**Heavy-duty folding quadcopter: product brief**

**Who and why**
- Regional power and water utilities, buying by open tender, need to carry tools, pilot lines and sensors to places that a vehicle can't reach.
- Two-person crews take it out by van. They service it themselves, so worn pieces must come off with hand tools.

**What it is**
- An electric four-rotor drone that folds for transport, carries a load underneath and drops it on command.

**Ratings**
- 5 kg on the release
- 1,300 mm between opposite motors
- 44.4 V nominal, to suit the depots' chargers
- 2,150 W in loaded hover, for 0.23 h
- Full thrust at least twice the loaded weight

**Size and mass**
- Folded, it stands in a van bay 950 x 950 mm and 650 mm high
- No more than 12.5 kg ready to fly, without load
- It folds without tools, and nothing comes off to get lost

**Loads it must take**
- Loads hang by a ring of 8 mm round bar, 30 mm inside
- Other kit is strapped down: clear room of 300 x 130 x 120 mm
- Landings at 3 g with the full load

**Equipment**
- Satellite position holding, telemetry and a video link, with a place for a small forward camera

**Environment**
- -10 to 40 °C, dust, light rain, rough ground

**Volume and maker**
- 200 a year
- The maker is a small-aircraft workshop that mills, turns, cuts and bends sheet and tube, welds, routes and prints. Outside suppliers cast, forge, mould, form, extrude, plate and make circuit boards.

## Design

**Fourteen minutes with 5 kg**

I start from the weight, because the power rating hangs on it. Carbon plates and tubes of the same sizes would save only some 0.5 kg. In the glass laminate and aluminium tube that I choose below, I estimate 11.25 kg, so I specify that and size everything for it. With the load it is 16.25 kg, or 159 N: 40 N a rotor.

The 1,300 mm diagonal puts neighbouring motors 919 mm apart. With 590 mm propellers the ideal hover power is about 1.23 kW, so 2,150 W asks for 57% overall, which is reasonable. An 18-inch propeller (457 mm) would need 1.23 x 590/457 = 1.59 kW ideal, or some 2.8 kW real, and misses the rating. A 590 mm propeller leaves 329 mm between tips, and its folded blade, 270 mm from its pivot, is shorter than the 324 mm from rotor to fold, so it parks over its own arm.

The battery follows: 14 Ah x 44.4 V = 622 Wh, and 80% of that over 2,150 W gives 0.23 h. I expect hover at 3,860 rpm with 1.1 N m, within the motor's rated 1.4. At 6,290 rpm thrust grows with the square of speed: 39.8 x (6,290/3,860)² = about 105 N a rotor, 2.6 times the loaded weight. That takes 2.9 N m. A 180 rpm/V motor gives 0.053 N m per ampere, so about 55 A, inside its 58 A and the controller's 80 A. It drives directly; a reducer would only add mass. Two 698-2RS bearings carry the shaft, and torque goes from the rotor cap to the blade clamp through four M3 screws, 85 N on each.

**A fold that carries thrust**

With the arms out and only the blades swung in, the pods span about 1,010 mm square, which doesn't fit the 950 mm bay. Rigid propellers would stick out further still. So both arms and blades fold.

Folding the arms down is the obvious rival. The pod would then hang less than 50 mm off the ground, over the end of a skid, where stones can reach it. I fold sideways about a vertical pin 326 mm out. The folded aircraft measures about 825 x 800 mm along the arms' diagonals.

At full thrust the fold carries 105 N x 0.324 m = 34 N m. The halves meet on two pads, above and below the tube, and the upper one takes the push. The hinge pin on one side and a hand-turned lock on the other take the pull: 34 N m over 16.75 mm is 2 kN, of which the lock, being nearer the tube, has about 1.3 kN. A plain bolt would rattle in its clearance. Mine has a 10° taper, and its bronze seat lies 0.15 mm further from the parting face, so tightening draws the joint shut. It comes free in 3.5 turns and stays captive. A disc spring squeezes the hinge between two fibre washers with 660 N; at a friction of 0.3 that holds a folded arm with 1.8 N m.

The arm is 30 x 1 mm 6061 tube. The worst bending is in the stub where it leaves the corner mount: 105 N x 0.423 m over 639 mm³ is 70 MPa, against a yield of about 240. Carbon tube would save some 110 g over the four outer arms, but aluminium is as stiff as ordinary carbon tube and dents where carbon splinters. Every socket on the arms is slit and pinched onto its tube, and key screws or sleeved cross bolts stop it turning.

Sockets, mounts and pods are milled. At 800 a year a casting would still need its bores, pads and threads machined, so it saves little. Blades and skid tees have shapes that only a mould gives cheaply, so they are glass-filled nylon.

Each blade pulls about 1.85 kN at full speed (36 g at 118 mm radius). Its pin is therefore held at both ends, in the clamp below and a plate above, and no thread takes that pull.

**A thin body with the weight slung under it**

The body is a 1.5 mm bottom plate and a 2 mm top plate, 46 mm apart, with walls tabbed into slots and twelve posts. I route them from G10. Carbon is about three times as stiff, but it screens radio, and the data radio just under the body has its antenna built in. The price is a thicker top plate. An arm's moment about the middle of its mount is 105 x 0.475 = 50 N m, which over 47.75 mm puts 1.05 kN into the top plate. I estimate that a 1.5 mm plate buckles at about 1.25 kN if the walls give no help, which is a thin margin. At 2 mm it takes 1.25 x (2/1.5)³ = 3 kN, for some 70 g more.

The 3.7 kg battery could ride on the deck, but there it would cover the way in to the electronics. On the lower tray it would take the room for kit. It goes on a rack close under the body. Beside a window under the pack, and without counting the tongue at its rear, the rack has 78 mm of 3 mm laminate, with a bending stiffness of 3.2 N m². One 8 mm square tube adds 16, so it goes in behind the rear strap. The video and data radios stand in front of the pack, which pushes it 27.5 mm rearward. That moves the balance back by up to 3.7 x 27.5/11.25 = 9 mm, or 2% of trim on a 460 mm lever. I accept it.

The legs lean out 20°. In a 3 g landing each carries 119 N. Below the lower tray the lever is 51 mm, which gives 29 MPa in the 20 x 0.75 mm tube. The skid sees 71 MPa at its tee. If one skid lands first both figures double, and still hold. Stones under a skid's tips lengthen its lever from 100 to 175 mm, though: 124 MPa, or 248 if it lands first, which is past yield. A 1 mm wall, not in the model yet, brings that to 194.

The load's ring hangs on a 6 mm pin across a 10 mm gap, right under the centre, so dropping it doesn't upset the trim. Over the 18 mm between its bushes' middles, 49 N bends the pin to 10 MPa, against a yield of some 200. The servo only slides the pin. Friction of some 20 N on a 12 mm crank is 0.24 N m, against 0.65 rated. The 17 mm stroke takes the pin's tip 1.8 mm clear of the gap.

**Leads, assembly and service**

Power and throttle leads run inside the arm tubes and through a 25 mm way in the fold, guarded by a braided sleeve. The slack for folding stands as a loop in the body. Each arm unplugs through the hatch under the formed cover. Pulling the main plug isolates everything.

Motors, pods and arm roots are built on the bench. The bottom plate takes leg sockets, posts, corner mounts and electronics. Walls, their vent baffles and the top plate follow, then legs and skids, the loaded rack and tray, the outer arms, the cover, the propellers, and last the whips and battery. A damaged arm comes off at its hinge, plugs and lock.

**Against the brief**

- Payload 5 kg: pin and servo hold by the sums; frame, tray and clamps are to be load-tested. An 8 mm ring has 2 mm to spare in the gap.
- Motor diagonal 1,300 mm and 44.4 V: met.
- 2,150 W and 0.23 h: not shown yet. The battery holds enough, but the 57% is assumed, with nothing to spare. Hover power is to be measured before release, and the time with a pack at -10 °C, which gives less; a shortfall asks for better blades or a larger pack.
- Thrust: 2.3 times the loaded weight under the current limit below, or 2.2 at 40 °C, to be measured. A pack that sags below about 38 V would take it under twice, and must give way to one of lower resistance.
- Folded size: met, 825 x 800 mm and 580 mm high to the tip of the taller whip.
- Mass under 12.5 kg: met on my 11.25 kg estimate, to be weighed.
- Folding without tools, nothing loose: met.
- Service with hand tools: met for blades, arms, pods, legs and trays; missed inside the motors, which are pressed and bonded. Their phase leads need plugs, so that a worn motor comes off whole; room for them in the pod is to be worked out.
- Strapped kit: met. The tray is 383 x 148 mm. Two screw heads stand 2.7 mm proud in its middle, so a 4 mm foam mat lies round them, with about 130 mm above it.
- 3 g landing: legs hold by the sums, and skids on even ground; the whole is to be drop-tested.
- Rough ground: missed until the skids have the thicker wall. The release clears the ground by 98 mm.
- Satellite receiver, telemetry, video link and camera bracket: fitted; position holding is to be flown.
- Temperature, dust and rain: to be tested. Speed controllers and regulators are potted, and I seal the power board with lacquer once its sockets are soldered. Rain could blow straight in at the body's vents, so a baffle inside each pair catches it and lets it run out at the lower one; fine dust can still pass, so the vents need a filter, which the model lacks. The motors have no shaft seal, so their bearings have a rubber seal on each side.

The weak spots are mine. The blade's eye reaches an estimated 60 MPa at its edge against about 100 at break, so blades must be spun to overspeed. Nylon tires and creeps below that, so their life is to be worked out too. The top plate needs a load test, as its 3 kN is only an estimate. Four motors at full throttle would draw about 216 A through a 200 A slow fuse, and a blown fuse drops the aircraft. So each speed controller is set to hold its draw from the battery to 45 A, or 180 A for all four. Full throttle is still for bursts only, as it takes the motors past their rated torque. The arms are sized for the unlimited 105 N. The limit leaves a thrust of 2.6 x (180/216)^(2/3) = 2.3 times the loaded weight, and 2.2 in the 8% thinner air at 40 °C.

**What could still bring it down**

The model that follows still lacks the plugs on the motors' phase leads, the skids' thicker wall and the vents' filter. All three hold up its release, as the brief asks for repairs by the crews, rough ground and dust, and so does the hover power until it is measured. The blades' overspeed run and life and the top plate's load test hold it up too, because a failure there drops the aircraft.

design.py (build123d, millimetres) builds the pieces and their assembly, and ends with product, the parts list, where each made piece names the folder of its shop programs. Its other words: bodies: what moves as one, the first standing still; joins: how the copies of a body hold; joints: a tree, each at 0 in the pose drawn; stops: copies that meet at the end of a range; loops: pins that close a linkage; cables: drawn only; order: each copy with the way it comes from, and how far; show: about six seconds of the product at work; carries: the load of its use; yearly: how many are made in a year; spec: the ratings, loads, sizes and flows of such a product; drives: what moves each axis; tools: tool points with their payload; balances: it walks, flies, swims or balances. Part 1 of 3:

FILE: design.py
"""Heavy-duty folding quadcopter, 1300 mm motor diagonal, with a servo payload release."""

import math
from functools import cache

from build123d import *


# ---- Fasteners
PITCH = {2: 0.4, 3: 0.5, 4: 0.7, 5: 0.8, 6: 1, 8: 1.25}  # metric coarse
CLEAR = {2: 2.2, 3: 3.2, 4: 4.3}  # clearance drills
BUTTON = {3: (5.7, 1.65, 2), 4: (7.6, 2.2, 2.5), 5: (9.5, 2.75, 3)}  # ISO 7380: head, height, key
CAP = {2: (3.8, 2, 1.5), 3: (5.5, 3, 2.5)}  # ISO 4762: head, height, key
SHOULDER = {4: (6, 3, 7, 2.2, 1.5, 7, 3, 2)}  # length, thread, its length, neck, its length, head, height, key
TUBE_PLAY = 0.1  # a socket's bore over its stock tube; every socket is slit and drawn shut
RUNNING, PRESS = 0.02, 0.03  # off the radius of a pin or spigot; on the diameter of one that is pressed in
CRUSH, CRUSH_HOLE, CRUSH_SQUEEZE = 5, 5.1, 0.1  # a sleeve through the tube takes each cross bolt's pull
KEY_SEAT, KEY_HOLE = 18.5, 3.1  # the tip of an M3 screw stands in the tube's wall and clocks each arm socket
SPRING_WASHER = (4.3, 9, 0.5)  # DIN 137 M4, pressed flat: it keeps the trays' screws tight as the laminate settles
LEAD_IN = 0.5
CORNER, DEEP_CORNER = 3.2, 5.3  # inside corners of milled pockets and of deep contours

# ---- Body
DECK = 442.5
PLATE, TOP_PLATE = 1.5, 2  # the arms' thrust squeezes the top plate, which must not buckle
INSIDE = 46
BODY = 320
CROP = 30
KEEL = DECK - INSIDE - TOP_PLATE - PLATE  # underside of the bottom plate
FLOOR = KEEL + PLATE
ARM_Z = FLOOR + INSIDE / 2
WALL_AT, WALL_LENGTH = 157, 244
WALL_VENT, WALL_VENTS = 4, [(sx * 60, sy * 16) for sx in (-1, 1) for sy in (-1, 1)]
BAFFLE, BAFFLE_Y, BAFFLE_RIM, BAFFLE_BACK = (12, 5), (-20, 21), 2, 1.5  # behind each pair of vents, open at the top: rain runs out at the lower vent
TAB_AT, TAB, TAB_SLOT, TAB_PLAY = 60, 30, 36, 0.3
HATCH, HATCH_CROP = 164, 34
POST_D, POST_THREAD, POST_EDGE = 6, 8, 0.3
COVER_HOLES = [(sx * x, sy * y) for x, y in ((93, 55), (55, 93)) for sx in (-1, 1) for sy in (-1, 1)]
DECK_POSTS = [(sx * 132, y) for sx in (-1, 1) for y in (-20, 40)]
COVER_SHEET, COVER_WALL, COVER_RIM, COVER_EDGE = 2, 1.6, 1.3, 2  # the sheet thins as it is drawn
COVER_FLANGE, COVER_FLANGE_CROP = 198, 39
COVER_BAND, COVER_TOP = [(0, 173, 35), (17, 168, 34)], (31, 90)  # inside: height, width, cropped corner
COVER_WASHER, COVER_WASHERS = (3.2, 9, 0.8), COVER_HOLES[:4]

# ---- Arms: x outward along the tube, y anticlockwise
ARMS = [225, 315, 45, 135]  # front left, front right, rear right, rear left
TUBE, TUBE_WALL = 30, 1
SOCKET_BORE = TUBE + TUBE_PLAY
BARREL = 34
CABLE_WAY, WAY_Y, WAY_ROUND = 25, -1.5, 1.5  # through the fold, with rounded mouths
BUSH, BUSH_LENGTH, BUSH_BORE, BUSH_Z = 16, 8, 9.5, 2  # a slit bush grips the leads in the pod
LOOP_AT, LOOP_R, LOOP_SHIFT = 122, 18.5, 5  # the leads' slack for the fold stands as a loop in the body
BRAID, BRAID_PAST = 11, 70  # a braided sleeve guards and stiffens the leads from the body to beyond the fold
MOUNT_R, MOUNT_BOSS, MOUNT_FACE, MOUNT_WING = 205, 22, 42, 5
MOUNT_RECESS, MOUNT_RECESS_DEPTH = 38, 3
MOUNT_LENGTH, MOUNT_WIDTH, MOUNT_FRONT, MOUNT_CORE = 55, 46, 6, 22
MOUNT_RAIL = (7, 8)
MOUNT_SEAT, MOUNT_KEY, MOUNT_WAY = 20, -14, 28  # behind the face
MOUNT_LUG, MOUNT_PINCH = 11, (5.5, -16)  # two screws under the tube draw the slit shut
MOUNT_HOLES = [(-x, s * 19.5) for x in (10, 30, 50) for s in (-1, 1)]
FOLD_R, FOLD_RANGE = 326, 92
COLLAR = 38
INNER_LENGTH, INNER_COLLAR, INNER_SEAT, INNER_KEY = 58, 16, 16, -27
OUTER_LENGTH, OUTER_COLLAR, OUTER_SEAT, OUTER_KEY = 42, 16, 3, 11
FACE_RELIEF, FACE_PAD, FACE_PAD_Z = 0.5, 10, 14.5  # the sockets meet on two pads, above and below the tube
HINGE_Y, HINGE_PIN, HINGE_HEIGHT, HINGE_WASHER = -26, 6, 26, 1
KNUCKLE_R, KNUCKLE_CORNER, KNUCKLE, KNUCKLE_GAP, FORK_PLAY, FORK_FLOOR = 7, 5, 11, 0.3, 0.2, -17
PIN_HEAD, PIN_HEAD_H, PIN_KEY, PIN_THREAD, PIN_END = 9, 1.5, 4, 11, 9.5
DISC, DISC_FITTED = (6.2, 12.5, 0.7, 1), 0.78  # DIN 2093 A 12.5: 660 N on two fibre washers hold a folded arm with 1.8 N m
LUG_LENGTH, LUG_WIDTH, LUG_DEPTH, PINCH_Z, PINCH_AT, SPOT_FACE = 20, 12, 23, -19.3, (5, 15), 6
SLIT, SLIT_LENGTH, LUG_RELIEF = 2, 25, 6
LOCK_X, LOCK_PAD, LOCK_GAP, LOCK_FLAT, TONGUE_Y = -9, 18, 0.1, 17.5, 22.5
RIB_END, RIB, RIB_TAIL = 32, 8, 8
KNOB_SKIRT, KNOB_SKIRT_H, KNOB, KNOB_TOP = 17, 6, 14.5, 38.5
KNOB_DIMPLE, KNOB_DIMPLE_DEPTH = 4, 1.5
KNOB_BORE, KNOB_HUB, LOCK_SPARE = 12.5, 6, 1  # the knob can go further in as the taper wears
LOCK_THREAD, LOCK_THREAD_Y, LOCK_GUIDE, LOCK_RELIEF, LOCK_BOSS_Y = 8, 25, 6.8, (6.4, 3), 34
PILOT, PILOT_TAPER, LOCK_SEAT, LOCK_SEAT_H, LOCK_HOLE = 4, 10, 10, 4.5, 6
LOCK_DRAW = 0.15  # the seat lies further from the parting face than the bolt, whose taper so draws the fold shut
NECK, NECK_HEAD, NECK_LIP, KEEPER_Y = 10.6, 12.2, 1.2, 25.3  # a set screw in the knob catches under the lip of the neck's head
KNOB_RING, RING_GROOVE = (11, 1), 1.4  # an O-ring in that head drags in the knob over its whole travel
LOCK_TURNS = 3.5
MOTOR_R = 650

# ---- Pod: origin where the motor's axis meets the arm's
POD_D, POD_TOP, POD_BOTTOM, POD_NOSE, POD_TAIL = 68, 12, -15, 43, -38
NOSE_WIDTH, TAIL_WIDTH = 36, 40
POD_BELLY, NOSE_SLOPE = 44, 8
POD_ROOF, POD_ROOMS, POD_ROOM_X = 3.5, ((72, 28), (48, 39)), (1, 0)
SPIGOT_SEAT, CUP_BORE, CUP_DEPTH, CUP_WALL = 4, 13, 8, 1  # the motor's seat is blind: a drained cup in its floor keeps the leads off the shaft's end screw
DUCT_R, DUCT_Y = 32, 21.5  # an air duct up through each cheek
SLEEVE_END, SLEEVE, SLEEVE_FLATS, SLEEVE_SEAT = -94, 34, 33, -42
RIBS_FROM, RIBS_D, GROOVE, GROOVES = -66, 39, 2, [-90 + 4.5 * k for k in range(11)]
FIN_D, FIN_DROP = 36.5, 1  # between the end band and the round ribs, the ribs stand only below
POD_BOLTS = (-82, -73)
POD_SLIT, POD_LUG_WIDTH, POD_LUG_DEPTH, POD_SPOT_FACE = 50, 10, 21.5, 4.5  # a screw under the end band draws the slit shut
POD_PINCH = (SLEEVE_END + GROOVES[0]) / 2
LID, LID_THREAD, LID_HOLES = 3, 6.5, [(sx * 27, sy * 17.5) for sx in (-1, 1) for sy in (-1, 1)]
LID_OUTLINE = [(-36, 15), (-30, 21.5), (32, 21.5), (42, 15)]
LID_GROOVES, LID_GROOVE_DEPTH = [4.5 * k for k in range(-4, 5)], 1.6
ESC = (64, 26, 13)
LAMP_Z, LENS, LENS_SCREWS, LENS_THREAD, LENS_ROOM, LENS_DRAFT = -3, (34, 12, 4), 28, 4.8, 2.5, 2
LAMP_BOARD, LAMP_WAY, LAMP_WAY_DROP, LAMP_PADS = (21, 9, 1), 6, 2, 2.6

# ---- Motor 6215: heights above the arm's axis
BASE_HOLES = [(sx * 15, sy * 15) for sx in (-1, 1) for sy in (-1, 1)]  # 30 x 30 motor pattern
SPIGOT, BASE_TOP, PHASE_WAY, PHASE_WAY_X = 24, 16.5, 10, 26
INLET, INLET_R = 20, 19  # four notches in the base let air in under the winding
BASE_BOTTOM = POD_TOP - POD_ROOF
SHAFT, BEARING_D, BEARING_W, BEARING_SHOULDER, SPACER_D = 8, 19, 6, 16.5, 10.5  # bearing 698
BEARING_SEAT, SLIDING_SEAT, JOURNAL = BEARING_D - 0.005, BEARING_D + 0.02, SHAFT + 0.005  # K7 below, H7 above, and k5
WAVE, WAVE_FITTED = (15.3, 18.6, 0.25), 1  # 1.9 high when free; it lifts the upper outer ring with 25 N, the way the thrust pulls
TOWER_TOP, STATOR_STEP = 30.5, 35
STATOR_D, STATOR_BORE, STATOR_Z, STATOR_H, YOKE_R, SLOTS, COIL_END = 62, 32, 20, 15, 21, 24, 2.4
BELL, RING_BORE, RING_Z, RING_TOP, MAGNET_BORE, POLES = 70, 66.4, 17, 37.5, 62.8, 28
CAP_TOP, CAP_BEVEL, CAP_LIP, CAP_LIP_BORE, HUB_D, HUB_NOSE = 42, (3.6, 1.2), 2.3, 63, 26, 11
FAN_WAYS, FAN_WAY, FAN_FROM, VANE_Z, FAN_ROOF = 10, 10, 19, 38, 40  # the cap is a fan: its channels throw the air out under its rim
BALANCE_R = 28  # each bell is spun on its shaft and trimmed with balancing putty between the vanes
SHAFT_HEAD, SHAFT_HEAD_H, SHAFT_THREAD = 11, 1.5, 8.5
SHAFT_END = BASE_BOTTOM + 0.4  # short of the bearing's face, so that the end screw clamps both inner rings

# ---- Propeller
PROPELLER, PIVOT_R = 590, 25  # a hub's two blades are weighed and paired within 0.05 g
CLAMP_WIDTH, CLAMP_H, CLAMP_PLATE, CLAMP_BLOCK, CLAMP_EYE = 22, 6, 3, 28, 8
CLAMP_PILLAR = 4  # two pillars carry the plate and stop the blades' fold
CLAMP_HOLES = [(sx * 6.5, sy * 5.5) for sx in (-1, 1) for sy in (-1, 1)]
# A blade pulls 1.85 kN at full speed. Its pin is pressed through the clamp and piloted in the plate, so that no thread takes shear
PIVOT, PIVOT_FLANGE, PIVOT_FLANGE_H, PIVOT_SPIGOT, PIVOT_THREAD = 8, 11, 1.5, 6, 8
WASHER, ROOT, ROOT_R, SHANK, ROOT_END, ROOT_EYE = 0.5, 8, 10.7, 5, 13, 10  # the eye takes a wrapped bush 8 x 10 x 8
EYE_BOSS, EYE_SHIFT = 9.3, 1.3
FRICTION_D, FRICTION_FREE, FRICTION = 12, 1.8, 1.5  # the rubber washer under each blade, free and fitted
CLAMP_GAP = FRICTION + ROOT + WASHER
BLADE_Z = CAP_TOP + CLAMP_H + FRICTION + ROOT / 2
BLADE_RANGE = 91
TIP = PROPELLER / 2 - PIVOT_R
# from the pivot: leading edge (y, z), trailing edge (y, z), thickness, land at the edges, camber
BLADE_NECK = [(ROOT_END, ROOT_R, 0, -ROOT_R, 0, SHANK, SHANK, 0), (22, 11.2, 0.2, -12, -1, 4.8, 3.4, 0.2), (32, 14, 1.8, -23, -5.8, 4.4, 1.6, 0.9), (42, 17, 3.2, -34, -11.5, 4.2, 1, 1.5)]
BLADE_SPAN = [BLADE_NECK[-1], (97, 17.5, 3.4, -29.5, -9, 3.5, 1, 1.5), (152, 15.5, 2.8, -23, -5.3, 2.8, 1, 1.2), (207, 12.5, 2, -16.5, -2.7, 2.2, 0.9, 0.8), (TIP - 8, 9.5, 1.3, -10, -1.3, 1.6, 0.9, 0.5)]
BLADE_TIP = [BLADE_SPAN[-1], (TIP - 3, 8, 1.1, -9.2, -1.2, 1.5, 0.9, 0.4), (TIP, 4, 0.7, -7, -0.8, 1.2, 0.9, 0.3)]
ROTOR_ANGLES = [-52, 61, 99, 23]
HANDS = [1, -1, 1, -1]  # 1 turns anticlockwise

# ---- Landing gear
SKID_X, SKID_Z, SKID, SKID_LENGTH = 257, 20, 18, 500
FOAM, FOAM_BORE, FOAM_LENGTH = 40, 17, 150
LEG, LEG_Y, LEAN, LEG_WALL = 20, 75, 20, 0.75
SIN, COS = math.sin(math.radians(LEAN)), math.cos(math.radians(LEAN))
LEG_BARREL, LEG_FLATS = 25, 24
LEG_SEAT, LEG_WEDGE, LEG_MOUTH, LEG_BOLT = 6, 10.5, 36, 26  # along the leg from the plate
LEG_LUG, LEG_LUG_FROM, LEG_PINCH, LEG_SLIT_FROM, LEG_WAY = 18, 26, (31, 14.3), 14, 16  # the socket's clamp, on its inboard side
LEG_BASE, LEG_BASE_WIDTH, LEG_THREAD = (-15, 19), 27, 7
LEG_HOLES = [(x, s * 9.5) for x in (-11.5, 15.5) for s in (-1, 1)]
TEE_LENGTH, TEE_SEAT, TEE_TOP, TEE_BOLT, TEE_PLAY = 44, 11, 42, 33, 0.2
TEE_BARREL, TEE_SLIT, TEE_SLIT_DEPTH, TEE_DRAFT = 26, 1.2, 18, 0.5
LEG_LENGTH = (KEEL - SKID_Z) / COS - LEG_SEAT - TEE_SEAT
TRAY_Z, RACK_Z, TRAY, RACK, TRAY_WIDTH, TRAY_EAR = 146, 296, 2.5, 3, 148, 14
TRAY_SLOTS, TRAY_SLOT = [(sx * x, sy * 30) for x in (87, 118) for sx in (-1, 1) for sy in (-1, 1)], (4.5, 46)
GRIP_WIDTH, GRIP_H, GRIP_BACK, GRIP_GAP, GRIP_SCREWS, GRIP_CAP, GRIP_ARCH = 34, 18, 13.5, 1, 27, 4, 26
FOOT_DROP, FOOT_REACH, FOOT_WIDTH, FOOT_HOLE, FOOT_THREAD = 13, 27, 10, 22, 10.5
RAIL, RAIL_WALL, RAIL_Y, RAIL_END = 8, 1, 57, 6  # two square tubes, bonded and bolted under the tray, carry the load across its span
TRAY_MAT, MAT_HOLE = (150, 130, 4), 12  # it lifts the kit clear of the release's two screw heads
RACK_RAIL_LENGTH, RACK_RAIL_Y = 240, 66.5  # a third, bolted under the rack behind the rear strap, carries the battery across its span

# ---- Mast and antennas
MAST_AT, MAST, MAST_WALL, MAST_LENGTH = (0, -118), 8, 1, 107
MAST_FLANGE, MAST_FLANGE_H, MAST_BOSS, MAST_FOOT_H, MAST_SET = 33, 3, 14, 22, 15
MAST_HOLES = [(sx * 9, sy * 9) for sx in (-1, 1) for sy in (-1, 1)]
HEAD_DISC, HEAD_DISC_H, HEAD_H, HEAD_SET = 30, 2, 11, 4.5
RECEIVER, RECEIVER_H, RECEIVER_NUB = 52, 15, (4, 19)
SMA, SMA_PITCH, SMA_HOLE = 6.35, 0.706, 6.5  # SMA, 1/4-36 UNS
FRONT_WHIP, LEFT_WHIP = (-48, -13), (86, 9)  # along and up their walls
WHIP_OUT, WHIP_UP, WHIP_DOWN = 19, 153, 22

# ---- Supply and avionics
BATTERY, BATTERY_Y, BATTERY_PLAY = (150, 135, 86), 27.5, 0.5
BATTERY_STOP, STOP_SCREWS = (70, 6, 6), 50  # a plastic bar before and behind the pack
STOP_Y = [BATTERY_Y + s * (BATTERY[1] / 2 + BATTERY_PLAY + BATTERY_STOP[1] / 2) for s in (-1, 1)]
STOP_HOLES = [(s * STOP_SCREWS / 2, y) for y in STOP_Y for s in (-1, 1)]
GRIP_STRIP, GRIP_STRIP_X, RACK_WINDOW = (15, 100, 1), 62, (90, 70)  # the pack lies on two rubber strips, over a window
STRAP, STRAP_WIDTH, STRAP_Y = 1.2, 20, (-10, 50)
STRAP_SLOT = (3.2, 24)
STRAP_SLOTS = [(s * (BATTERY[0] + STRAP_SLOT[0]) / 2, y) for s in (-1, 1) for y in STRAP_Y]
BOARD_D, BOARD, BOARD_POST = 90, 2, 10
BOARD_HOLES = [(39, 0), (-39, 0), (0, -39), (0, 39)]
BOARD_IN, BOARD_OUT_R = 9, 36  # inputs each side of the middle, a socket toward each arm
MAIN_LEAD, ARM_LEAD, PHASE_LEAD, INPUT_HOLE = 8.5, 4.5, 3.5, 6  # 6, 12 and 14 AWG
XT, XT_PITCH, XT_HOLE, XT_BODY, XT_NOSE, XT_PLUG = (15.5, 8.2), 7.2, 2.7, (-1.85, 7.65), 7.7, 16  # XT60PW
XH, XH_PITCH, XH_HOLE = (5.8, 7.4, 9.8), 2.5, 1  # JST XH, two poles
PORT, PORT_DEPTH, PORT_OUT, PORT_Z = (8, 4), 5, 3, 6  # keyed signal plugs
DAMPERS, DAMPER_POST, DAMPER = [(sx * 52, sy * 26) for sx in (-1, 1) for sy in (-1, 1)], 20, 10
DAMPER_HEX = 2  # a spanner holds each end plate, so that the gel is not wrung
CARRIER = (120, 68)
CONTROLLER = (85, 45, 14)
REGULATOR, REGULATOR_X, REGULATOR_Y = (45, 22, 10), -96, (-28, 0, 28)
TAPS, SENSE_AT = [(-29, y) for y in (-11, 0, 11)], (29, 0)  # on the board: the regulators' sockets, and that of the voltage divider
RADIO_LINK, RADIO_LINK_AT = (40, 24, 12), (96, 0)
SENSOR, SENSOR_AT = (20, 26, 25), (BOARD_IN, 78)
PLUG_AT, PLUG, PLUG_SCREWS, PLUG_FLANGE, PLUG_FACE, PLUG_END = (0, 130), (38, 17), 48, 6.5, -3, -32
GROMMET_HOLE, KEEL_GROMMETS, DECK_GROMMET = 10, [(-30, -60), (38, -60), (78, 118)], (26, -108)
LEAD, TIE, TIE_WIDTH, LEG_TIES, MAST_TIES = 3, 1, 2.5, (345, 240), (7, 38)  # the servo's and the receiver's leads, and their ties
LEAD_CLIPS, LEAD_CLIP_DROP = [(150, 67.5), (90, 67.5)], 3  # under the lower tray
BOX_Y = -59
VIDEO, VIDEO_X, VIDEO_SCREWS = (86, 24, 52), -34, (-40, 0)
RADIO, RADIO_X, RADIO_SCREWS = (52, 24, 48), 38, (22, 54)
BRACKET, BRACKET_X, BRACKET_TOP, BRACKET_WALL, BRACKET_ROOF, BRACKET_BAR = (60, 22, 20), -20, 8, 2.5, 5.5, 4.5
CAMERA_BOSS, CAMERA_BOSS_H, CAMERA_HOLE, CAMERA_AT = 10, 4, 5, 16

# ---- Release: the load's ring hangs on a pin under the middle of the tray
RELEASE_SCREWS = [(0, 0), (0, -46)]
SERVO_AT = (15.6, -53, -26)  # under the ears, on the output's axis, from the tray's underside
SERVO, SERVO_AXIS, SERVO_UP, SERVO_EARS, SERVO_EAR, SERVO_HOLES = (40.4, 20, 36.7), 10.1, 10, 54.5, 2.5, (49.5, 10)  # standard servo
SERVO_COLLAR, SPLINE, SPLINE_H, HORN = 1.6, 5.9, 3.8, 5.5
SERVO_MID = SERVO_AT[1] - SERVO_AXIS + SERVO[0] / 2
SERVO_SCREWS = [(SERVO_MID + sy * SERVO_HOLES[0] / 2, SERVO_AT[2] + sz * SERVO_HOLES[1] / 2) for sy in (-1, 1) for sz in (-1, 1)]
CRANK, SWING, LINK, LINK_H, LINK_W, LINK_PIVOT = 12, 90, 20, 5.8, 8, 4
BOLT, BOLT_Z, BOLT_LENGTH, BOLT_TAIL, BOLT_FLAT, BOLT_BUSH = 6, -38, 35, 4, 2, 8  # it runs in two PTFE-lined bushes
FRAME_BAR, FRAME_WALL, FRAME_SPAN, FRAME_WALL_DROP = 5, 6, (-72, -13), 40
FRAME_LUG, FRAME_LUGS, FRAME_DROP, FRAME_THROAT = 12, ((-15, -5), (5, 11)), 45, 15
LEAD_NOTCH, RAIL_PLAY = (4.5, 5), 0.5  # the servo's lead passes the window by this notch
CRANK_Y = SERVO_AT[1] + CRANK * math.sin(math.radians(SWING / 2))
CRANK_Z = SERVO_AT[2] - CRANK * math.cos(math.radians(SWING / 2))
BOLT_Y = CRANK_Y + math.sqrt(LINK**2 - (CRANK_Z - BOLT_Z) ** 2)
BOLT_STROKE = 2 * (CRANK_Y - SERVO_AT[1])

LOW = (Align.CENTER, Align.CENTER, Align.MIN)
CUT = Mode.SUBTRACT
X, Y, Z = Vector(1, 0, 0), Vector(0, 1, 0), Vector(0, 0, 1)


# ======== Features


def boss(at, way, d, length, mode=Mode.ADD):
    with Locations(Plane(at, z_dir=way)):
        Cylinder(d / 2, length, align=LOW, mode=mode)


def hole(at, way, d, depth):
    boss(at, way, d, depth, CUT)


def seat(at, way, d, depth):
    """A bore with a lead-in chamfer."""
    hole(at, way, d, depth)
    with Locations(Plane(at, z_dir=way)):
        Cone(d / 2 + LEAD_IN, d / 2, LEAD_IN, align=LOW, mode=CUT)


def tapped(at, way, d, depth):
    """A blind thread, drilled four pitches deeper."""
    hole(at, way, d, depth)
    hole(at, way, d - PITCH[d], depth + 4 * PITCH[d])


def pinch_hole(at):
    """For an M3 screw that draws a slit shut along y: spot face, clearance and thread."""
    hole(at + Y * LUG_WIDTH / 2, Y, SPOT_FACE, BARREL)
    hole(at, Y, CLEAR[3], BARREL)
    hole(at, -Y, 3, BARREL)


def block(xs, ys, zs, mode=Mode.ADD):
    with Locations((min(xs), min(ys), min(zs))):
        Box(abs(xs[1] - xs[0]), abs(ys[1] - ys[0]), abs(zs[1] - zs[0]), align=Align.MIN, mode=mode)


def both(width):
    return (-width / 2, width / 2)


def panel(us, vs, radius):
    """A rounded rectangle between two pairs of limits."""
    with BuildSketch(mode=Mode.PRIVATE) as sketch:
        with Locations((sum(us) / 2, sum(vs) / 2)):
            RectangleRounded(abs(us[1] - us[0]), abs(vs[1] - vs[0]), radius)
    return sketch.sketch


def octagon(width, crop, radius=0):
    with BuildSketch(mode=Mode.PRIVATE) as sketch:
        Rectangle(width, width)
        chamfer(sketch.vertices(), crop)
        if radius:
            fillet(sketch.vertices(), radius)
    return sketch.sketch


def turned(profile):
    """Revolves (radius, z) points about z."""
    with BuildSketch(Plane.XZ, mode=Mode.PRIVATE) as sketch:
        Polygon(*profile, align=None)
    revolve(sketch.sketch, Axis.Z)


def tube(d, wall, length, holes=(), keys=()):
    """A sawn tube along z, with cross holes (place, way) for crush sleeves, and holes in one wall for key screws."""
    with BuildPart() as part:
        with BuildSketch():
            Circle(d / 2)
            Circle(d / 2 - wall, mode=CUT)
        extrude(amount=length)
        for z, way in holes:
            hole(Z * z - way * d, way, CRUSH_HOLE, 2 * d)
        for z, way in keys:
            hole(Z * z, way, KEY_HOLE, d)
    return part.part


def crush_length(d):
    """A sleeve's ends lie just inside the round of its tube."""
    return round(math.sqrt(d**2 - CRUSH**2) - CRUSH_SQUEEZE, 1)


def crush_sleeve(d):
    return tube(CRUSH, (CRUSH - CLEAR[3]) / 2, crush_length(d))


def turn_xy(x, y, angle):
    c, s = math.cos(math.radians(angle)), math.sin(math.radians(angle))
    return (x * c - y * s, x * s + y * c)


def leg_x(z):
    return SKID_X - (z - SKID_Z) * SIN / COS


def tray_holes(top):
    return [(sx * (leg_x(top + FOOT_DROP) - FOOT_HOLE), sy * LEG_Y) for sx in (-1, 1) for sy in (-1, 1)]


CORNER_HOLES = [turn_xy(MOUNT_R + x, y, a) for a in ARMS for x, y in MOUNT_HOLES]
POSTS = COVER_HOLES + DECK_POSTS
LEG_PLATE_HOLES = [(sx * (leg_x(KEEL) + x), sy * LEG_Y + y) for sx in (1, -1) for sy in (-1, 1) for x, y in LEG_HOLES]
MAST_PLATE_HOLES = [(MAST_AT[0] + x, MAST_AT[1] + y) for x, y in MAST_HOLES]
PLUG_HOLES = [(PLUG_AT[0] + x, PLUG_AT[1]) for x in both(PLUG_SCREWS)]
TOP_HOLES = {CLEAR[3]: CORNER_HOLES + POSTS + MAST_PLATE_HOLES, GROMMET_HOLE: [DECK_GROMMET]}
BOTTOM_HOLES = {CLEAR[3]: CORNER_HOLES + POSTS + LEG_PLATE_HOLES + BOARD_HOLES + PLUG_HOLES, CLEAR[4]: DAMPERS, GROMMET_HOLE: KEEL_GROMMETS}
RAIL_LENGTH = 2 * math.floor(tray_holes(TRAY_Z)[-1][0] + TRAY_EAR / 2)
RAIL_BOLTS = both(RAIL_LENGTH - 2 * RAIL_END)
RAIL_HOLES = [(x, y) for y in both(2 * RAIL_Y) for x in RAIL_BOLTS]
RACK_RAIL_BOLTS = both(RACK_RAIL_LENGTH - 2 * RAIL_END)
RACK_RAIL_HOLES = [(x, RACK_RAIL_Y) for x in RACK_RAIL_BOLTS]
TRAY_HOLES = {CLEAR[4]: tray_holes(TRAY_Z) + RELEASE_SCREWS, CLEAR[3]: RAIL_HOLES}
RACK_HOLES = {CLEAR[4]: tray_holes(RACK_Z), CLEAR[3]: [(x, BOX_Y) for x in VIDEO_SCREWS + RADIO_SCREWS] + STOP_HOLES + RACK_RAIL_HOLES}


# ======== Body


def body_plate(holes, window, thickness=PLATE):
    with BuildPart() as plate:
        with BuildSketch():
            add(octagon(BODY, CROP, 4))
            add(window, mode=CUT)
            with PolarLocations(WALL_AT, 4), Locations((0, -TAB_AT), (0, TAB_AT)):
                SlotOverall(TAB_SLOT, PLATE + TAB_PLAY, rotation=90, mode=CUT)
            for d, points in holes.items():
                with Locations(*points):
                    Circle(d / 2, mode=CUT)
        extrude(amount=thickness)
    return plate.part


def make_top_plate():
    return body_plate(TOP_HOLES, octagon(HATCH, HATCH_CROP, 8), TOP_PLATE)


def make_bottom_plate():
    return body_plate(BOTTOM_HOLES, Pos(*PLUG_AT) * panel(both(PLUG[0] + 0.6), both(PLUG[1] + 0.6), CORNER))


def wall(whip=None):
    with BuildPart() as part:
        with BuildSketch() as outline:
            Rectangle(WALL_LENGTH, INSIDE)
            with Locations((-TAB_AT, 0), (TAB_AT, 0)):
                Rectangle(TAB, INSIDE + 2 * PLATE)
            fillet([v for v in outline.vertices() if abs(v.Y) < INSIDE / 2 + 0.1 and abs(v.X) < WALL_LENGTH / 2 - 1], 1.1)
            with Locations(*WALL_VENTS):
                Circle(WALL_VENT / 2, mode=CUT)
            if whip:
                with Locations(whip):
                    Circle(SMA_HOLE / 2, mode=CUT)
        extrude(amount=PLATE)
    return part.part


def make_side_wall():
    return wall()


def make_front_wall():
    return wall(FRONT_WHIP)


def make_left_wall():
    return wall(LEFT_WHIP)


def make_vent_baffle():
    """Origin: on the wall's inner face, midway between two vents."""
    (wide, deep), (low, top) = BAFFLE, BAFFLE_Y
    with BuildPart() as baffle:
        block(both(wide), (low, top), (-deep, 0))
        block(both(wide - 2 * BAFFLE_RIM), (low + BAFFLE_RIM, top + 1), (BAFFLE_BACK - deep, 1), CUT)
    return baffle.part


def make_post():
    with BuildPart() as post:
        Cylinder(POST_D / 2, INSIDE, align=LOW)
        chamfer(post.edges().filter_by(GeomType.CIRCLE), POST_EDGE)
        tapped((0, 0, 0), Z, 3, POST_THREAD)
        tapped((0, 0, INSIDE), -Z, 3, POST_THREAD)
    return post.part


def cover_dome(grow=0.0):
    """The room under the cover, or its outside when grown by the wall."""
    ((z0, w0, c0), (z1, w1, c1)), (top, flat) = COVER_BAND, COVER_TOP
    below, above = (2 * z0 - z1, 2 * w0 - w1, 2 * c0 - c1), (2 * z1 - z0, 2 * w1 - w0, 2 * c1 - c0)
    eaves = w1 + (w1 - flat) * (z1 - below[0]) / (top - z1)
    with BuildPart() as dome:  # a steep band under a hipped roof, whose ridges lift the band at its cropped corners
        loft([Plane.XY.offset(z) * octagon(w, c).face() for z, w, c in (below, above)], ruled=True)
        loft([Face.make_rect(w, w, Plane.XY.offset(z)) for z, w in ((below[0], eaves), COVER_TOP)], ruled=True, mode=Mode.INTERSECT)
        if grow:
            offset(amount=grow, kind=Kind.INTERSECTION)
        fillet([e for e in dome.edges() if e.center().Z > below[0] + 1], COVER_EDGE + grow)
        split(bisect_by=Plane.XY)
    return dome.part


def make_cover():
    outside, room = cover_dome(COVER_WALL), cover_dome()
    with BuildPart() as cover:
        extrude(octagon(COVER_FLANGE, COVER_FLANGE_CROP, 5), COVER_RIM)
        add(outside)
        add(room, mode=CUT)
        for x, y in COVER_HOLES:
            hole((x, y, 0), Z, CLEAR[3], COVER_RIM)
    return cover.part


def round_with(d, pads, blend=DEEP_CORNER):
    """A circle with rectangular pads (y limits, z limits), blended into it."""
    with BuildSketch(mode=Mode.PRIVATE) as section:
        Circle(d / 2)
        for ys, zs in pads:
            with Locations((sum(ys) / 2, sum(zs) / 2)):
                Rectangle(abs(ys[1] - ys[0]), abs(zs[1] - zs[0]))
        roots = [v for v in section.vertices() if abs(math.hypot(v.X, v.Y) - d / 2) < 0.01 and min(abs(v.X), abs(v.Y)) > 0.01]
        fillet(roots, blend)
    return section.sketch


LUG = (both(LUG_WIDTH), (-LUG_DEPTH, 0))


def mount_recess():
    """The face between the two wings, above and below the boss."""
    y = MOUNT_RECESS / 2 - CORNER
    z = math.sqrt((BARREL / 2 + CORNER) ** 2 - y**2)
    with BuildSketch(mode=Mode.PRIVATE) as recess:
        Polygon((0, 0), (y, z), (y + CORNER, z), (y + CORNER, INSIDE), (-y - CORNER, INSIDE), (-y - CORNER, z), (-y, z), align=None)
        with Locations((y, z), (-y, z)):
            Circle(CORNER)
        mirror(about=Plane.XZ)
    return recess.sketch


def make_corner_mount():
    face, wing, half = MOUNT_FACE / 2, MOUNT_FACE / 2 + MOUNT_WING, MOUNT_WIDTH / 2
    side = [(0, face), (-MOUNT_WING, wing), (-MOUNT_WING - wing + half, half), (-MOUNT_LENGTH, half)]
    rail_y, rail_z, far = MOUNT_WIDTH - 2 * MOUNT_RAIL[0], INSIDE - 2 * MOUNT_RAIL[1], -2 * MOUNT_LENGTH
    with BuildPart() as mount:
        with BuildSketch() as plan:
            Polygon(*side, *[(x, -y) for x, y in reversed(side)], align=None)
            fillet([v for v in plan.vertices() if abs(v.X - side[2][0]) < 0.01], DEEP_CORNER)
            add(panel((far, -MOUNT_CORE), both(rail_y), CORNER), mode=CUT)
        extrude(amount=INSIDE / 2, both=True)
        extrude(Plane.XZ * panel((far, -MOUNT_CORE), both(rail_z), CORNER), MOUNT_WIDTH, both=True, mode=CUT)
        extrude(Plane.XY.offset(KEY_SEAT) * panel((far, -MOUNT_FRONT), both(rail_y), CORNER), INSIDE, mode=CUT)
        for s in (-1, 1):  # pockets round the core leave four rails for the plates' screws
            extrude(Plane.XZ.offset(s * BARREL / 2) * panel((far, -MOUNT_FRONT - 3), both(rail_z), CORNER), s * INSIDE, mode=CUT)
        extrude(Plane.YZ * mount_recess(), MOUNT_RECESS_DEPTH, dir=-X, mode=CUT)
        extrude(Plane.YZ.offset(MOUNT_LUG) * round_with(BARREL, [LUG]), MOUNT_LUG + MOUNT_RECESS_DEPTH, dir=-X)
        boss((0, 0, 0), X, BARREL, MOUNT_BOSS)
        seat((MOUNT_BOSS, 0, 0), -X, SOCKET_BORE, MOUNT_BOSS + MOUNT_SEAT)
        hole((0, 0, 0), -X, MOUNT_WAY, MOUNT_CORE)
        block((-MOUNT_CORE, MOUNT_BOSS), both(SLIT), (-INSIDE, 0), CUT)
        for x in MOUNT_PINCH:
            pinch_hole(Vector(x, 0, PINCH_Z))
            hole((x, -LUG_WIDTH / 2, PINCH_Z), -Y, SPOT_FACE, BARREL)
        hole((MOUNT_KEY, 0, 0), Z, 3, KEY_SEAT)
        for x, y in MOUNT_HOLES:
            for s in (-1, 1):
                tapped((x, y, s * INSIDE / 2), Z * -s, 3, MOUNT_RAIL[1] + 1)
    return mount.part


# ======== Arms and folds

STUB_FROM, STUB_TO = MOUNT_R - MOUNT_SEAT, FOLD_R - INNER_SEAT
ARM_FROM, ARM_TO = FOLD_R + OUTER_SEAT, MOTOR_R + SLEEVE_SEAT
STUB_KEYS = [(MOUNT_SEAT + MOUNT_KEY, Y), (FOLD_R + INNER_KEY - STUB_FROM, -Y)]
ARM_HOLES, ARM_KEYS = [(MOTOR_R + x - ARM_FROM, X) for x in POD_BOLTS], [(OUTER_KEY - OUTER_SEAT, -Y)]


def make_stub_tube():
    return tube(TUBE, TUBE_WALL, STUB_TO - STUB_FROM, keys=STUB_KEYS)


def make_arm_tube():
    return tube(TUBE, TUBE_WALL, ARM_TO - ARM_FROM, ARM_HOLES, ARM_KEYS)


def make_arm_crush_sleeve():
    return crush_sleeve(TUBE)


def pinch_places(way, length):
    return [way * (length - x) for x in PINCH_AT]


def pinch_barrel(way, collar, length, pads=()):
    """The barrel from the collar to the open end, with its lug underneath."""
    extrude(Plane.YZ.offset(way * collar) * round_with(BARREL, [LUG]), way * (length - collar))
    for pad, end in pads:
        extrude(Plane.YZ.offset(way * collar) * round_with(BARREL, [pad]), way * (end - collar))
    for end, floor in ((collar + LUG_RELIEF, BARREL / 2 + 0.5), (length - LUG_LENGTH, KEY_SEAT)):
        block((way * collar, way * end), both(BARREL), (-2 * LUG_DEPTH, -floor), CUT)


def pinch_holes(socket, way, length, stop, face, key):
    """Cable way, tube seat, key screw, slit, and the two screws that draw it shut."""
    hole((0, WAY_Y, 0), X * way, CABLE_WAY, length)
    fillet([e for e in socket.edges().filter_by(GeomType.CIRCLE) if (e.arc_center - Vector(face, WAY_Y, 0)).length < 0.01], WAY_ROUND)
    seat((way * length, 0, 0), X * -way, SOCKET_BORE, length - stop)
    hole((key, 0, -KEY_SEAT), -Z, SPOT_FACE, BARREL)
    hole((key, 0, 0), -Z, 3, KEY_SEAT)
    with BuildSketch(mode=Mode.PRIVATE) as slit:
        with Locations((way * length, 0)):
            SlotOverall(2 * SLIT_LENGTH, SLIT)
    extrude(slit.sketch, -2 * LUG_DEPTH, mode=CUT)
    for x in pinch_places(way, length):
        pinch_hole(Vector(x, 0, PINCH_Z))


def knuckle_plan(way):
    """The half of a hinge leaf that reaches past the parting face."""
    with BuildSketch(mode=Mode.PRIVATE) as plan:
        with BuildLine():
            back, out = (0, HINGE_Y + KNUCKLE_R), (0, HINGE_Y - KNUCKLE_R)
            top, side = (way * (KNUCKLE_R - KNUCKLE_CORNER), back[1]), (way * KNUCKLE_R, back[1] - KNUCKLE_CORNER)
            Polyline(out, back, top)
            RadiusArc(top, side, way * KNUCKLE_CORNER)
            Line(side, (way * KNUCKLE_R, HINGE_Y))
            RadiusArc((way * KNUCKLE_R, HINGE_Y), out, way * KNUCKLE_R)
        make_face()
    return plan.sketch


HINGE_PAD = ((HINGE_Y - KNUCKLE_R, 0), both(HINGE_HEIGHT))
WASHER_TOP = KNUCKLE / 2 + HINGE_WASHER
FORK = (-WASHER_TOP, WASHER_TOP + FORK_PLAY)
SEAT_X = LOCK_X - LOCK_DRAW
LOCK_TRAVEL = LOCK_TURNS * PITCH[LOCK_THREAD]
NECK_END = round(KEEPER_Y + 1 + LOCK_TRAVEL, 1)
RING_Y = NECK_END + NECK_LIP + RING_GROOVE / 2
RIB_SLOPE = [(RIB_END - RIB_TAIL, TONGUE_Y), (RIB_END, BARREL / 2 + 1)]


def make_inner_socket():
    with BuildPart() as socket:
        extrude(Plane.YZ * round_with(COLLAR, [HINGE_PAD]), -INNER_COLLAR)
        block((-INNER_COLLAR, 0), (LOCK_FLAT, COLLAR), both(COLLAR), CUT)
        pinch_barrel(-1, INNER_COLLAR, INNER_LENGTH)
        extrude(knuckle_plan(1), HINGE_HEIGHT / 2, both=True)
        extrude(Plane.YZ.offset(-KNUCKLE_R - KNUCKLE_GAP) * panel((2 * HINGE_Y, FORK_FLOOR), FORK, CORNER), 3 * KNUCKLE_R, mode=CUT)
        pinch_holes(socket, -1, INNER_LENGTH, INNER_SEAT, 0, INNER_KEY)
        hole((0, HINGE_Y, 0), -Z, HINGE_PIN, HINGE_HEIGHT)
        hole((0, HINGE_Y, 0), Z, PIN_HEAD, HINGE_HEIGHT)
        seat((SEAT_X, LOCK_FLAT, 0), -Y, LOCK_SEAT, LOCK_SEAT_H)
        hole((SEAT_X, 0, 0), Y, LOCK_HOLE, LOCK_FLAT)
    return socket.part


def make_outer_socket():
    tongue = (LOCK_FLAT + LOCK_GAP, TONGUE_Y)
    with BuildPart() as socket:
        extrude(Plane.YZ.offset(FACE_RELIEF) * round_with(COLLAR, [HINGE_PAD, ((0, TONGUE_Y), both(LOCK_PAD))]), OUTER_COLLAR - FACE_RELIEF)
        with BuildSketch(Plane.YZ):  # the two pads
            Circle(COLLAR / 2)
            Rectangle(FACE_PAD, COLLAR + 1, mode=Mode.INTERSECT)
            Rectangle(FACE_PAD, 2 * FACE_PAD_Z, mode=CUT)
        extrude(amount=FACE_RELIEF)
        pinch_barrel(1, OUTER_COLLAR, OUTER_LENGTH, [(((0, TONGUE_Y), both(RIB)), RIB_END)])
        with BuildSketch():  # the rib's tail
            Polygon(*RIB_SLOPE, (RIB_END, TONGUE_Y), align=None)
        extrude(amount=LOCK_PAD, both=True, mode=CUT)
        for s in (-1, 1):  # room for the fork's ears
            extrude(Plane.XY.offset(s * KNUCKLE / 2) * panel((-KNUCKLE_R, OUTER_LENGTH), (2 * HINGE_Y, FORK_FLOOR - 0.5), CORNER), s * COLLAR, mode=CUT)
        extrude(knuckle_plan(-1), KNUCKLE / 2, both=True)
        block((0, FACE_RELIEF), (HINGE_Y - KNUCKLE_R, HINGE_Y + KNUCKLE_R), both(KNUCKLE))
        block((LOCK_X, FACE_RELIEF), tongue, both(LOCK_PAD))
        boss((LOCK_X, tongue[0], 0), Y, LOCK_PAD, TONGUE_Y - tongue[0])
        boss((LOCK_X, TONGUE_Y, 0), Y, NECK, NECK_END - TONGUE_Y)
        boss((LOCK_X, NECK_END, 0), Y, NECK_HEAD, LOCK_BOSS_Y - NECK_END)
        hole((LOCK_X, RING_Y - RING_GROOVE / 2, 0), Y, NECK_HEAD + 1, RING_GROOVE)
        boss((LOCK_X, RING_Y - RING_GROOVE / 2, 0), Y, KNOB_RING[0], RING_GROOVE)
        pinch_holes(socket, 1, OUTER_LENGTH, OUTER_SEAT, FACE_RELIEF, OUTER_KEY)
        hole((0, HINGE_Y, -KNUCKLE / 2), Z, HINGE_PIN, KNUCKLE)
        hole((LOCK_X, tongue[0], 0), Y, LOCK_GUIDE, LOCK_BOSS_Y)
        hole((LOCK_X, LOCK_THREAD_Y - LOCK_SPARE, 0), Y, LOCK_THREAD, LOCK_BOSS_Y)
    return socket.part


def key_socket(top, key, depth):
    with BuildSketch(Plane.XY.offset(top), mode=Mode.PRIVATE) as sketch:
        RegularPolygon(key / 2, 6, major_radius=False)
    extrude(sketch.sketch, -depth, mode=CUT)


# The pin's head slides in the upper ear and bears on the washer, so that the spring under the lower ear squeezes the knuckle
PIN_R, PIN_HEAD_R, PIN_TOP, PIN_TIP = HINGE_PIN / 2 - RUNNING, PIN_HEAD / 2 - RUNNING, HINGE_HEIGHT / 2 + PIN_HEAD_H, -HINGE_HEIGHT / 2 - PIN_END
PIN_JOURNAL = PIN_TIP + PIN_THREAD
PIN_PROFILE = [(0, PIN_TIP), (HINGE_PIN / 2 - 0.6, PIN_TIP), (HINGE_PIN / 2, PIN_TIP + 0.6), (HINGE_PIN / 2, PIN_JOURNAL), (PIN_R, PIN_JOURNAL), (PIN_R, WASHER_TOP),
               (PIN_HEAD_R, WASHER_TOP), (PIN_HEAD_R, PIN_TOP - 0.4), (PIN_HEAD_R - 0.4, PIN_TOP), (0, PIN_TOP)]


def make_hinge_pin():
    with BuildPart() as pin:
        turned(PIN_PROFILE)
        hole((0, 0, PIN_TOP), -Z, PIN_KEY, PIN_KEY + 1)
        key_socket(PIN_TOP, PIN_KEY + 0.05, PIN_KEY - 1)
    return pin.part


# The lock's three pieces: z is the distance from the tube's axis
TAPER, GUIDE_R = math.tan(math.radians(PILOT_TAPER)), LOCK_GUIDE / 2 - RUNNING
PILOT_TIP, PILOT_R, KNOB_Y, KNOB_ROOF = LOCK_FLAT - PILOT, GUIDE_R - PILOT * TAPER, TONGUE_Y + LOCK_SPARE, LOCK_BOSS_Y + LOCK_SPARE
LOCK_END, STUD_R = KNOB_TOP - 0.5, (KNOB_HUB + PRESS) / 2
LOCK_PROFILE = [(0, PILOT_TIP), (PILOT_R, PILOT_TIP), (GUIDE_R, LOCK_FLAT), (GUIDE_R, LOCK_THREAD_Y), (LOCK_THREAD / 2, LOCK_THREAD_Y + 0.6), (LOCK_THREAD / 2, KNOB_ROOF),
                (STUD_R, KNOB_ROOF), (STUD_R, LOCK_END - 0.3), (STUD_R - 0.3, LOCK_END), (0, LOCK_END)]
KNOB_PROFILE = [(KNOB_BORE / 2 + LEAD_IN, KNOB_Y), (KNOB_SKIRT / 2, KNOB_Y), (KNOB_SKIRT / 2, KNOB_Y + KNOB_SKIRT_H - 0.6), (KNOB_SKIRT / 2 - 0.6, KNOB_Y + KNOB_SKIRT_H), (KNOB / 2, KNOB_Y + KNOB_SKIRT_H),
                (KNOB / 2, KNOB_TOP - 0.8), (KNOB / 2 - 0.8, KNOB_TOP), (KNOB_HUB / 2, KNOB_TOP), (KNOB_HUB / 2, KNOB_ROOF), (KNOB_BORE / 2, KNOB_ROOF), (KNOB_BORE / 2, KNOB_Y + LEAD_IN)]
SEAT_R, SEAT_FLOOR = (LOCK_SEAT + PRESS) / 2, LOCK_FLAT - LOCK_SEAT_H
SEAT_PROFILE = [(GUIDE_R + LOCK_DRAW, LOCK_FLAT), (GUIDE_R + LOCK_DRAW - LOCK_SEAT_H * TAPER, SEAT_FLOOR), (SEAT_R - 0.3, SEAT_FLOOR), (SEAT_R, SEAT_FLOOR + 0.3), (SEAT_R, LOCK_FLAT)]


def make_lock_bolt():
    # The stud is knurled, and cuts its own splines as it is pressed into the knob
    with BuildPart() as bolt:
        turned(LOCK_PROFILE)
        hole((0, 0, LOCK_THREAD_Y), -Z, LOCK_THREAD, LOCK_RELIEF[1])
        boss((0, 0, LOCK_THREAD_Y), -Z, *LOCK_RELIEF)
        hole((0, 0, LOCK_END), -Z, KNOB_DIMPLE, KNOB_DIMPLE_DEPTH)
    return bolt.part


def make_lock_knob():
    with BuildPart() as knob:
        turned(KNOB_PROFILE)
        hole((0, 0, KEEPER_Y), X, 2, KNOB_SKIRT)
    return knob.part

def make_lock_seat():
    with BuildPart() as bush:
        turned(SEAT_PROFILE)
    return bush.part


# ======== Pod


def touching(x, y, r):
    """Where the line from (x, y) touches the upper side of a circle about the origin."""
    angle = math.atan2(y, x) + math.copysign(math.acos(r / math.hypot(x, y)), x)
    return (r * math.cos(angle), r * math.sin(angle))


def make_pod_housing():
    r, shoulder = POD_D / 2, POD_BELLY / 2
    nose, tail = touching(POD_NOSE, NOSE_WIDTH / 2, r), touching(POD_TAIL, TAIL_WIDTH / 2, r)
    with BuildPart() as pod:
        with BuildSketch(Plane.XY.offset(POD_BOTTOM)):
            with BuildLine():
                Polyline((POD_NOSE, 0), (POD_NOSE, NOSE_WIDTH / 2), nose)
                ThreePointArc(nose, (0, r), tail)
                Polyline(tail, (POD_TAIL, TAIL_WIDTH / 2), (POD_TAIL, 0))
                mirror(about=Plane.XZ)
            make_face()
        extrude(amount=POD_TOP - POD_BOTTOM)
        with BuildSketch(Plane.YZ):  # the belly's two facets
            for s in (-1, 1):
                Polygon((s * shoulder, POD_BOTTOM), (s * (shoulder + r), POD_BOTTOM), (s * (shoulder + r), POD_BOTTOM + r), align=None)
        extrude(amount=POD_D, both=True, mode=CUT)
        with BuildSketch(Plane.XZ):  # the brow over the lamp
            Polygon((POD_NOSE - NOSE_SLOPE, POD_TOP), (POD_NOSE, POD_TOP - NOSE_SLOPE), (POD_NOSE, POD_TOP), align=None)
        extrude(amount=POD_D, both=True, mode=CUT)
        with BuildSketch(Plane.YZ.offset(SLEEVE_END)):  # the band at the sleeve's end, with the pinch screw's lug underneath
            add(round_with(RIBS_D, [(both(POD_LUG_WIDTH), (-POD_LUG_DEPTH, 0))], CORNER))
            Rectangle(SLEEVE_FLATS, 2 * RIBS_D, mode=Mode.INTERSECT)
        extrude(amount=GROOVES[0] - SLEEVE_END)
        with BuildSketch(Plane.YZ.offset(GROOVES[0])):
            with Locations((0, -FIN_DROP)):
                Circle(FIN_D / 2)
            Rectangle(SLEEVE_FLATS, 2 * RIBS_D, mode=Mode.INTERSECT)
        extrude(amount=RIBS_FROM - GROOVES[0])
        boss((RIBS_FROM, 0, 0), X, RIBS_D, POD_TAIL - RIBS_FROM)
        for x in GROOVES:
            with BuildSketch(Plane.YZ.offset(x)):
                Circle(RIBS_D)
                Circle(SLEEVE / 2, mode=CUT)
            extrude(amount=GROOVE, mode=CUT)
        with BuildSketch(Plane.XY.offset(POD_BOTTOM)):  # the controller's room
            for size, x in zip(POD_ROOMS, POD_ROOM_X):
                add(Pos(x, 0) * panel(both(size[0]), both(size[1]), 4.2))
        extrude(amount=BASE_BOTTOM - POD_BOTTOM, mode=CUT)
        with BuildSketch() as ducts:
            Circle(DUCT_R)
            Rectangle(POD_D, 2 * DUCT_Y, mode=CUT)
            fillet(ducts.vertices(), CORNER)
        extrude(amount=POD_D, both=True, mode=CUT)
        seat((SLEEVE_END, 0, 0), X, SOCKET_BORE, SLEEVE_SEAT - SLEEVE_END)
        hole((SLEEVE_SEAT, 0, BUSH_Z), X, BUSH, BUSH_LENGTH + 1)
        with BuildSketch():
            with Locations((SLEEVE_END, 0)):
                SlotOverall(2 * POD_SLIT, SLIT)
        extrude(amount=-SLEEVE, mode=CUT)
        hole((POD_PINCH, POD_LUG_WIDTH / 2, PINCH_Z), Y, POD_SPOT_FACE, BARREL)
        hole((POD_PINCH, 0, PINCH_Z), Y, CLEAR[2], BARREL)
        hole((POD_PINCH, 0, PINCH_Z), -Y, 2, BARREL)
        for x in POD_BOLTS:
            hole((x, -BARREL / 2, 0), Y, CLEAR[3], BARREL)
        for d, depth in ((SPIGOT, SPIGOT_SEAT), (CUP_BORE, CUP_DEPTH)):  # the seat's floor and the cup hang under the roof
            boss((0, 0, POD_TOP), -Z, d + 2 * CUP_WALL, depth + CUP_WALL)
        seat((0, 0, POD_TOP), -Z, SPIGOT, SPIGOT_SEAT)
        hole((0, 0, POD_TOP), -Z, CUP_BORE, CUP_DEPTH)
        hole((0, 0, POD_TOP), -Z, CLEAR[3], CUP_DEPTH + CUP_WALL)  # drain
        hole((PHASE_WAY_X, 0, POD_TOP), -Z, PHASE_WAY, POD_ROOF)
        for x, y in BASE_HOLES:
            hole((x, y, POD_TOP), -Z, CLEAR[3], POD_ROOF)
        for x, y in LID_HOLES:
            tapped((x, y, POD_BOTTOM), Z, 3, LID_THREAD)
        for y in both(LENS_SCREWS):
            tapped((POD_NOSE, y, LAMP_Z), -X, 2, LENS_THREAD)
        hole((POD_NOSE, 0, LAMP_Z - LAMP_WAY_DROP), -X, LAMP_WAY, LAMP_WAY + 2)
    return pod.part


def make_pod_lid():
    with BuildPart() as lid:
        with BuildSketch() as outline:
            Polygon(*[(x, -y) for x, y in LID_OUTLINE], *reversed(LID_OUTLINE), align=None)
            fillet(outline.vertices(), 4)
            with Locations(*LID_HOLES):
                Circle(CLEAR[3] / 2, mode=CUT)
        extrude(amount=-LID)
        with Locations(*[(x, 0, -LID) for x in LID_GROOVES]):  # cooling fins
            Box(GROOVE, POD_D, LID_GROOVE_DEPTH, align=LOW, mode=CUT)
    return lid.part


def make_lens():
    with BuildPart() as lens:
        extrude(panel(both(LENS[0]), both(LENS[1]), 2), LENS[2], taper=LENS_DRAFT)
        block(both(LAMP_BOARD[0] + 0.4), both(LAMP_BOARD[1] + 0.4), (0, LAMP_BOARD[2] + 0.3), CUT)
        extrude(panel(both(LAMP_BOARD[0] - 1.2), both(LAMP_BOARD[1] - 0.6), 0.8), LENS_ROOM, mode=CUT)
        for x in both(LENS_SCREWS):
            hole((x, 0, 0), Z, CLEAR[2], LENS[2])
    return lens.part


def make_lamp_board():
    with BuildPart() as board:
        Box(*LAMP_BOARD, align=LOW)
    return board.part


# ======== Motor

SPIGOT_R, TOWER_R = SPIGOT / 2 - RUNNING, STATOR_BORE / 2 - RUNNING
BASE_PROFILE = [(0, BASE_BOTTOM), (SPIGOT_R - 0.4, BASE_BOTTOM), (SPIGOT_R, BASE_BOTTOM + 0.4), (SPIGOT_R, POD_TOP), (POD_D / 2, POD_TOP), (POD_D / 2, BASE_TOP),
                (STATOR_STEP / 2, BASE_TOP), (STATOR_STEP / 2, STATOR_Z), (TOWER_R, STATOR_Z), (TOWER_R, TOWER_TOP - 0.5), (TOWER_R - 0.5, TOWER_TOP), (0, TOWER_TOP)]


def make_motor_base():
    with BuildPart() as base:
        turned(BASE_PROFILE)
        hole((0, 0, BASE_BOTTOM), Z, BEARING_SHOULDER, TOWER_TOP)
        seat((0, 0, BASE_BOTTOM), Z, BEARING_SEAT, BEARING_W)
        seat((0, 0, TOWER_TOP), -Z, SLIDING_SEAT, BEARING_W + WAVE_FITTED)
        with BuildSketch(Plane.XY.offset(POD_TOP)):
            with PolarLocations(INLET_R + INLET / 2, 4):
                RectangleRounded(INLET, INLET, CORNER)
        extrude(amount=BASE_TOP - POD_TOP, mode=CUT)
        for x, y in BASE_HOLES:
            hole((x, y, POD_TOP), Z, 3, BASE_TOP - POD_TOP)
    return base.part


@cache
def make_stator_core():
    with BuildPart() as core:
        with BuildSketch(Plane.XY.offset(STATOR_Z)):
            Circle(STATOR_D / 2)
            Circle(STATOR_D / 2 - 1.2, mode=CUT)
            with PolarLocations(STATOR_D / 2, SLOTS, 180 / SLOTS):
                Rectangle(4, 1.8, mode=CUT)
            with PolarLocations(STATOR_D / 2 - 6, SLOTS):
                Rectangle(11, 2.8)
            Circle(YOKE_R)
            Circle(STATOR_BORE / 2, mode=CUT)
        extrude(amount=STATOR_H)
    return core.part


def make_stator_winding():
    with BuildPart() as winding:
        with BuildSketch(Plane.XY.offset(STATOR_Z - COIL_END)):
            with PolarLocations(0, SLOTS):
                Polygon((21.3, -2.5), (29.2, -3.4), (29.2, 3.4), (21.3, 2.5), align=None)
        extrude(amount=STATOR_H + 2 * COIL_END)
        with BuildSketch(Plane.XY.offset(STATOR_Z - COIL_END)):  # the coils' connections
            Circle(YOKE_R + 1)
            Circle(YOKE_R - 1.5, mode=CUT)
        extrude(amount=1.5)
        with PolarLocations(STATOR_D / 2 - 6, SLOTS), Locations((0, 0, STATOR_Z)):
            Box(11, 2.8, STATOR_H, align=LOW, mode=CUT)
    return winding.part


def make_magnet_ring():
    with BuildPart() as ring:
        with BuildSketch(Plane.XY.offset(RING_Z)):
            Circle(BELL / 2)
            Circle(RING_BORE / 2, mode=CUT)
        extrude(amount=RING_TOP - RING_Z)
        with PolarLocations(MAGNET_BORE / 2 + 1, POLES), Locations((0, 0, STATOR_Z)):
            Box(2, 6, STATOR_H, align=LOW)
    return ring.part


LIP_R, LIP_Z, HUB_Z = RING_BORE / 2 - RUNNING, RING_TOP - CAP_LIP, TOWER_TOP + 0.5
CAP_PROFILE = [(0, TOWER_TOP), (HUB_NOSE / 2, TOWER_TOP), (HUB_NOSE / 2, HUB_Z), (HUB_D / 2, HUB_Z), (HUB_D / 2, VANE_Z), (CAP_LIP_BORE / 2, VANE_Z), (CAP_LIP_BORE / 2, LIP_Z),
               (LIP_R - 0.4, LIP_Z), (LIP_R, LIP_Z + 0.4), (LIP_R, RING_TOP), (BELL / 2, RING_TOP), (BELL / 2, CAP_TOP - CAP_BEVEL[1]), (BELL / 2 - CAP_BEVEL[0], CAP_TOP), (0, CAP_TOP)]
PIVOTS = [(x, 0) for x in both(2 * PIVOT_R)]
BALANCE_HOLES = [(0, y) for y in both(2 * BALANCE_R)]


def make_rotor_cap():
    with BuildPart() as cap:
        turned(CAP_PROFILE)
        seat((0, 0, CAP_TOP), -Z, SHAFT, CAP_TOP - TOWER_TOP)
        for x, y in CLAMP_HOLES + BALANCE_HOLES:
            hole((x, y, TOWER_TOP), Z, 3, CAP_TOP)
        with BuildSketch(Plane.XY.offset(LIP_Z)):
            with PolarLocations(FAN_FROM + BELL / 4, FAN_WAYS):
                SlotCenterToCenter(BELL / 2, FAN_WAY)
        extrude(amount=FAN_ROOF - LIP_Z, mode=CUT)
    return cap.part


SHAFT_SEAT_R = (SHAFT + PRESS) / 2
SHAFT_PROFILE = [(0, SHAFT_END), (JOURNAL / 2 - 0.3, SHAFT_END), (JOURNAL / 2, SHAFT_END + 0.3), (JOURNAL / 2, HUB_Z), (SHAFT_SEAT_R, HUB_Z + 0.5), (SHAFT_SEAT_R, CAP_TOP),
                 (SHAFT_HEAD / 2, CAP_TOP), (SHAFT_HEAD / 2, CAP_TOP + SHAFT_HEAD_H - 0.3), (SHAFT_HEAD / 2 - 0.3, CAP_TOP + SHAFT_HEAD_H), (0, CAP_TOP + SHAFT_HEAD_H)]


def make_motor_shaft():
    with BuildPart() as shaft:
        turned(SHAFT_PROFILE)
        tapped((0, 0, SHAFT_END), Z, 5, SHAFT_THREAD)
    return shaft.part


SPACER_LENGTH, SPACER_BORE = TOWER_TOP - BASE_BOTTOM - 2 * BEARING_W, SHAFT + 0.1


def make_bearing_spacer():
    return tube(SPACER_D, (SPACER_D - SPACER_BORE) / 2, SPACER_LENGTH)


# ======== Propeller

CLAMP_RECESS = (SHAFT_HEAD + 0.1, SHAFT_HEAD_H + 0.5)
FLANGE_RECESS = (PIVOT_FLANGE + 0.2, PIVOT_FLANGE_H)


def make_blade_clamp():
    with BuildPart() as clamp:
        with BuildSketch():
            SlotCenterToCenter(2 * PIVOT_R, CLAMP_WIDTH)
        extrude(amount=CLAMP_H)
        for s in (-1, 1):
            block((s * CLAMP_BLOCK / 2, s * (CLAMP_BLOCK / 2 - CLAMP_PILLAR)), both(CLAMP_WIDTH), (CLAMP_H, CLAMP_H + CLAMP_GAP))
        hole((0, 0, 0), Z, *CLAMP_RECESS)
        hole((0, 0, 0), Z, CLAMP_EYE, CLAMP_H)
        for x, y in CLAMP_HOLES:
            hole((x, y, 0), Z, CLEAR[3], CLAMP_H)
        for x, y in PIVOTS:
            hole((x, y, 0), Z, *FLANGE_RECESS)
            hole((x, y, 0), Z, PIVOT, CLAMP_H)
    return clamp.part
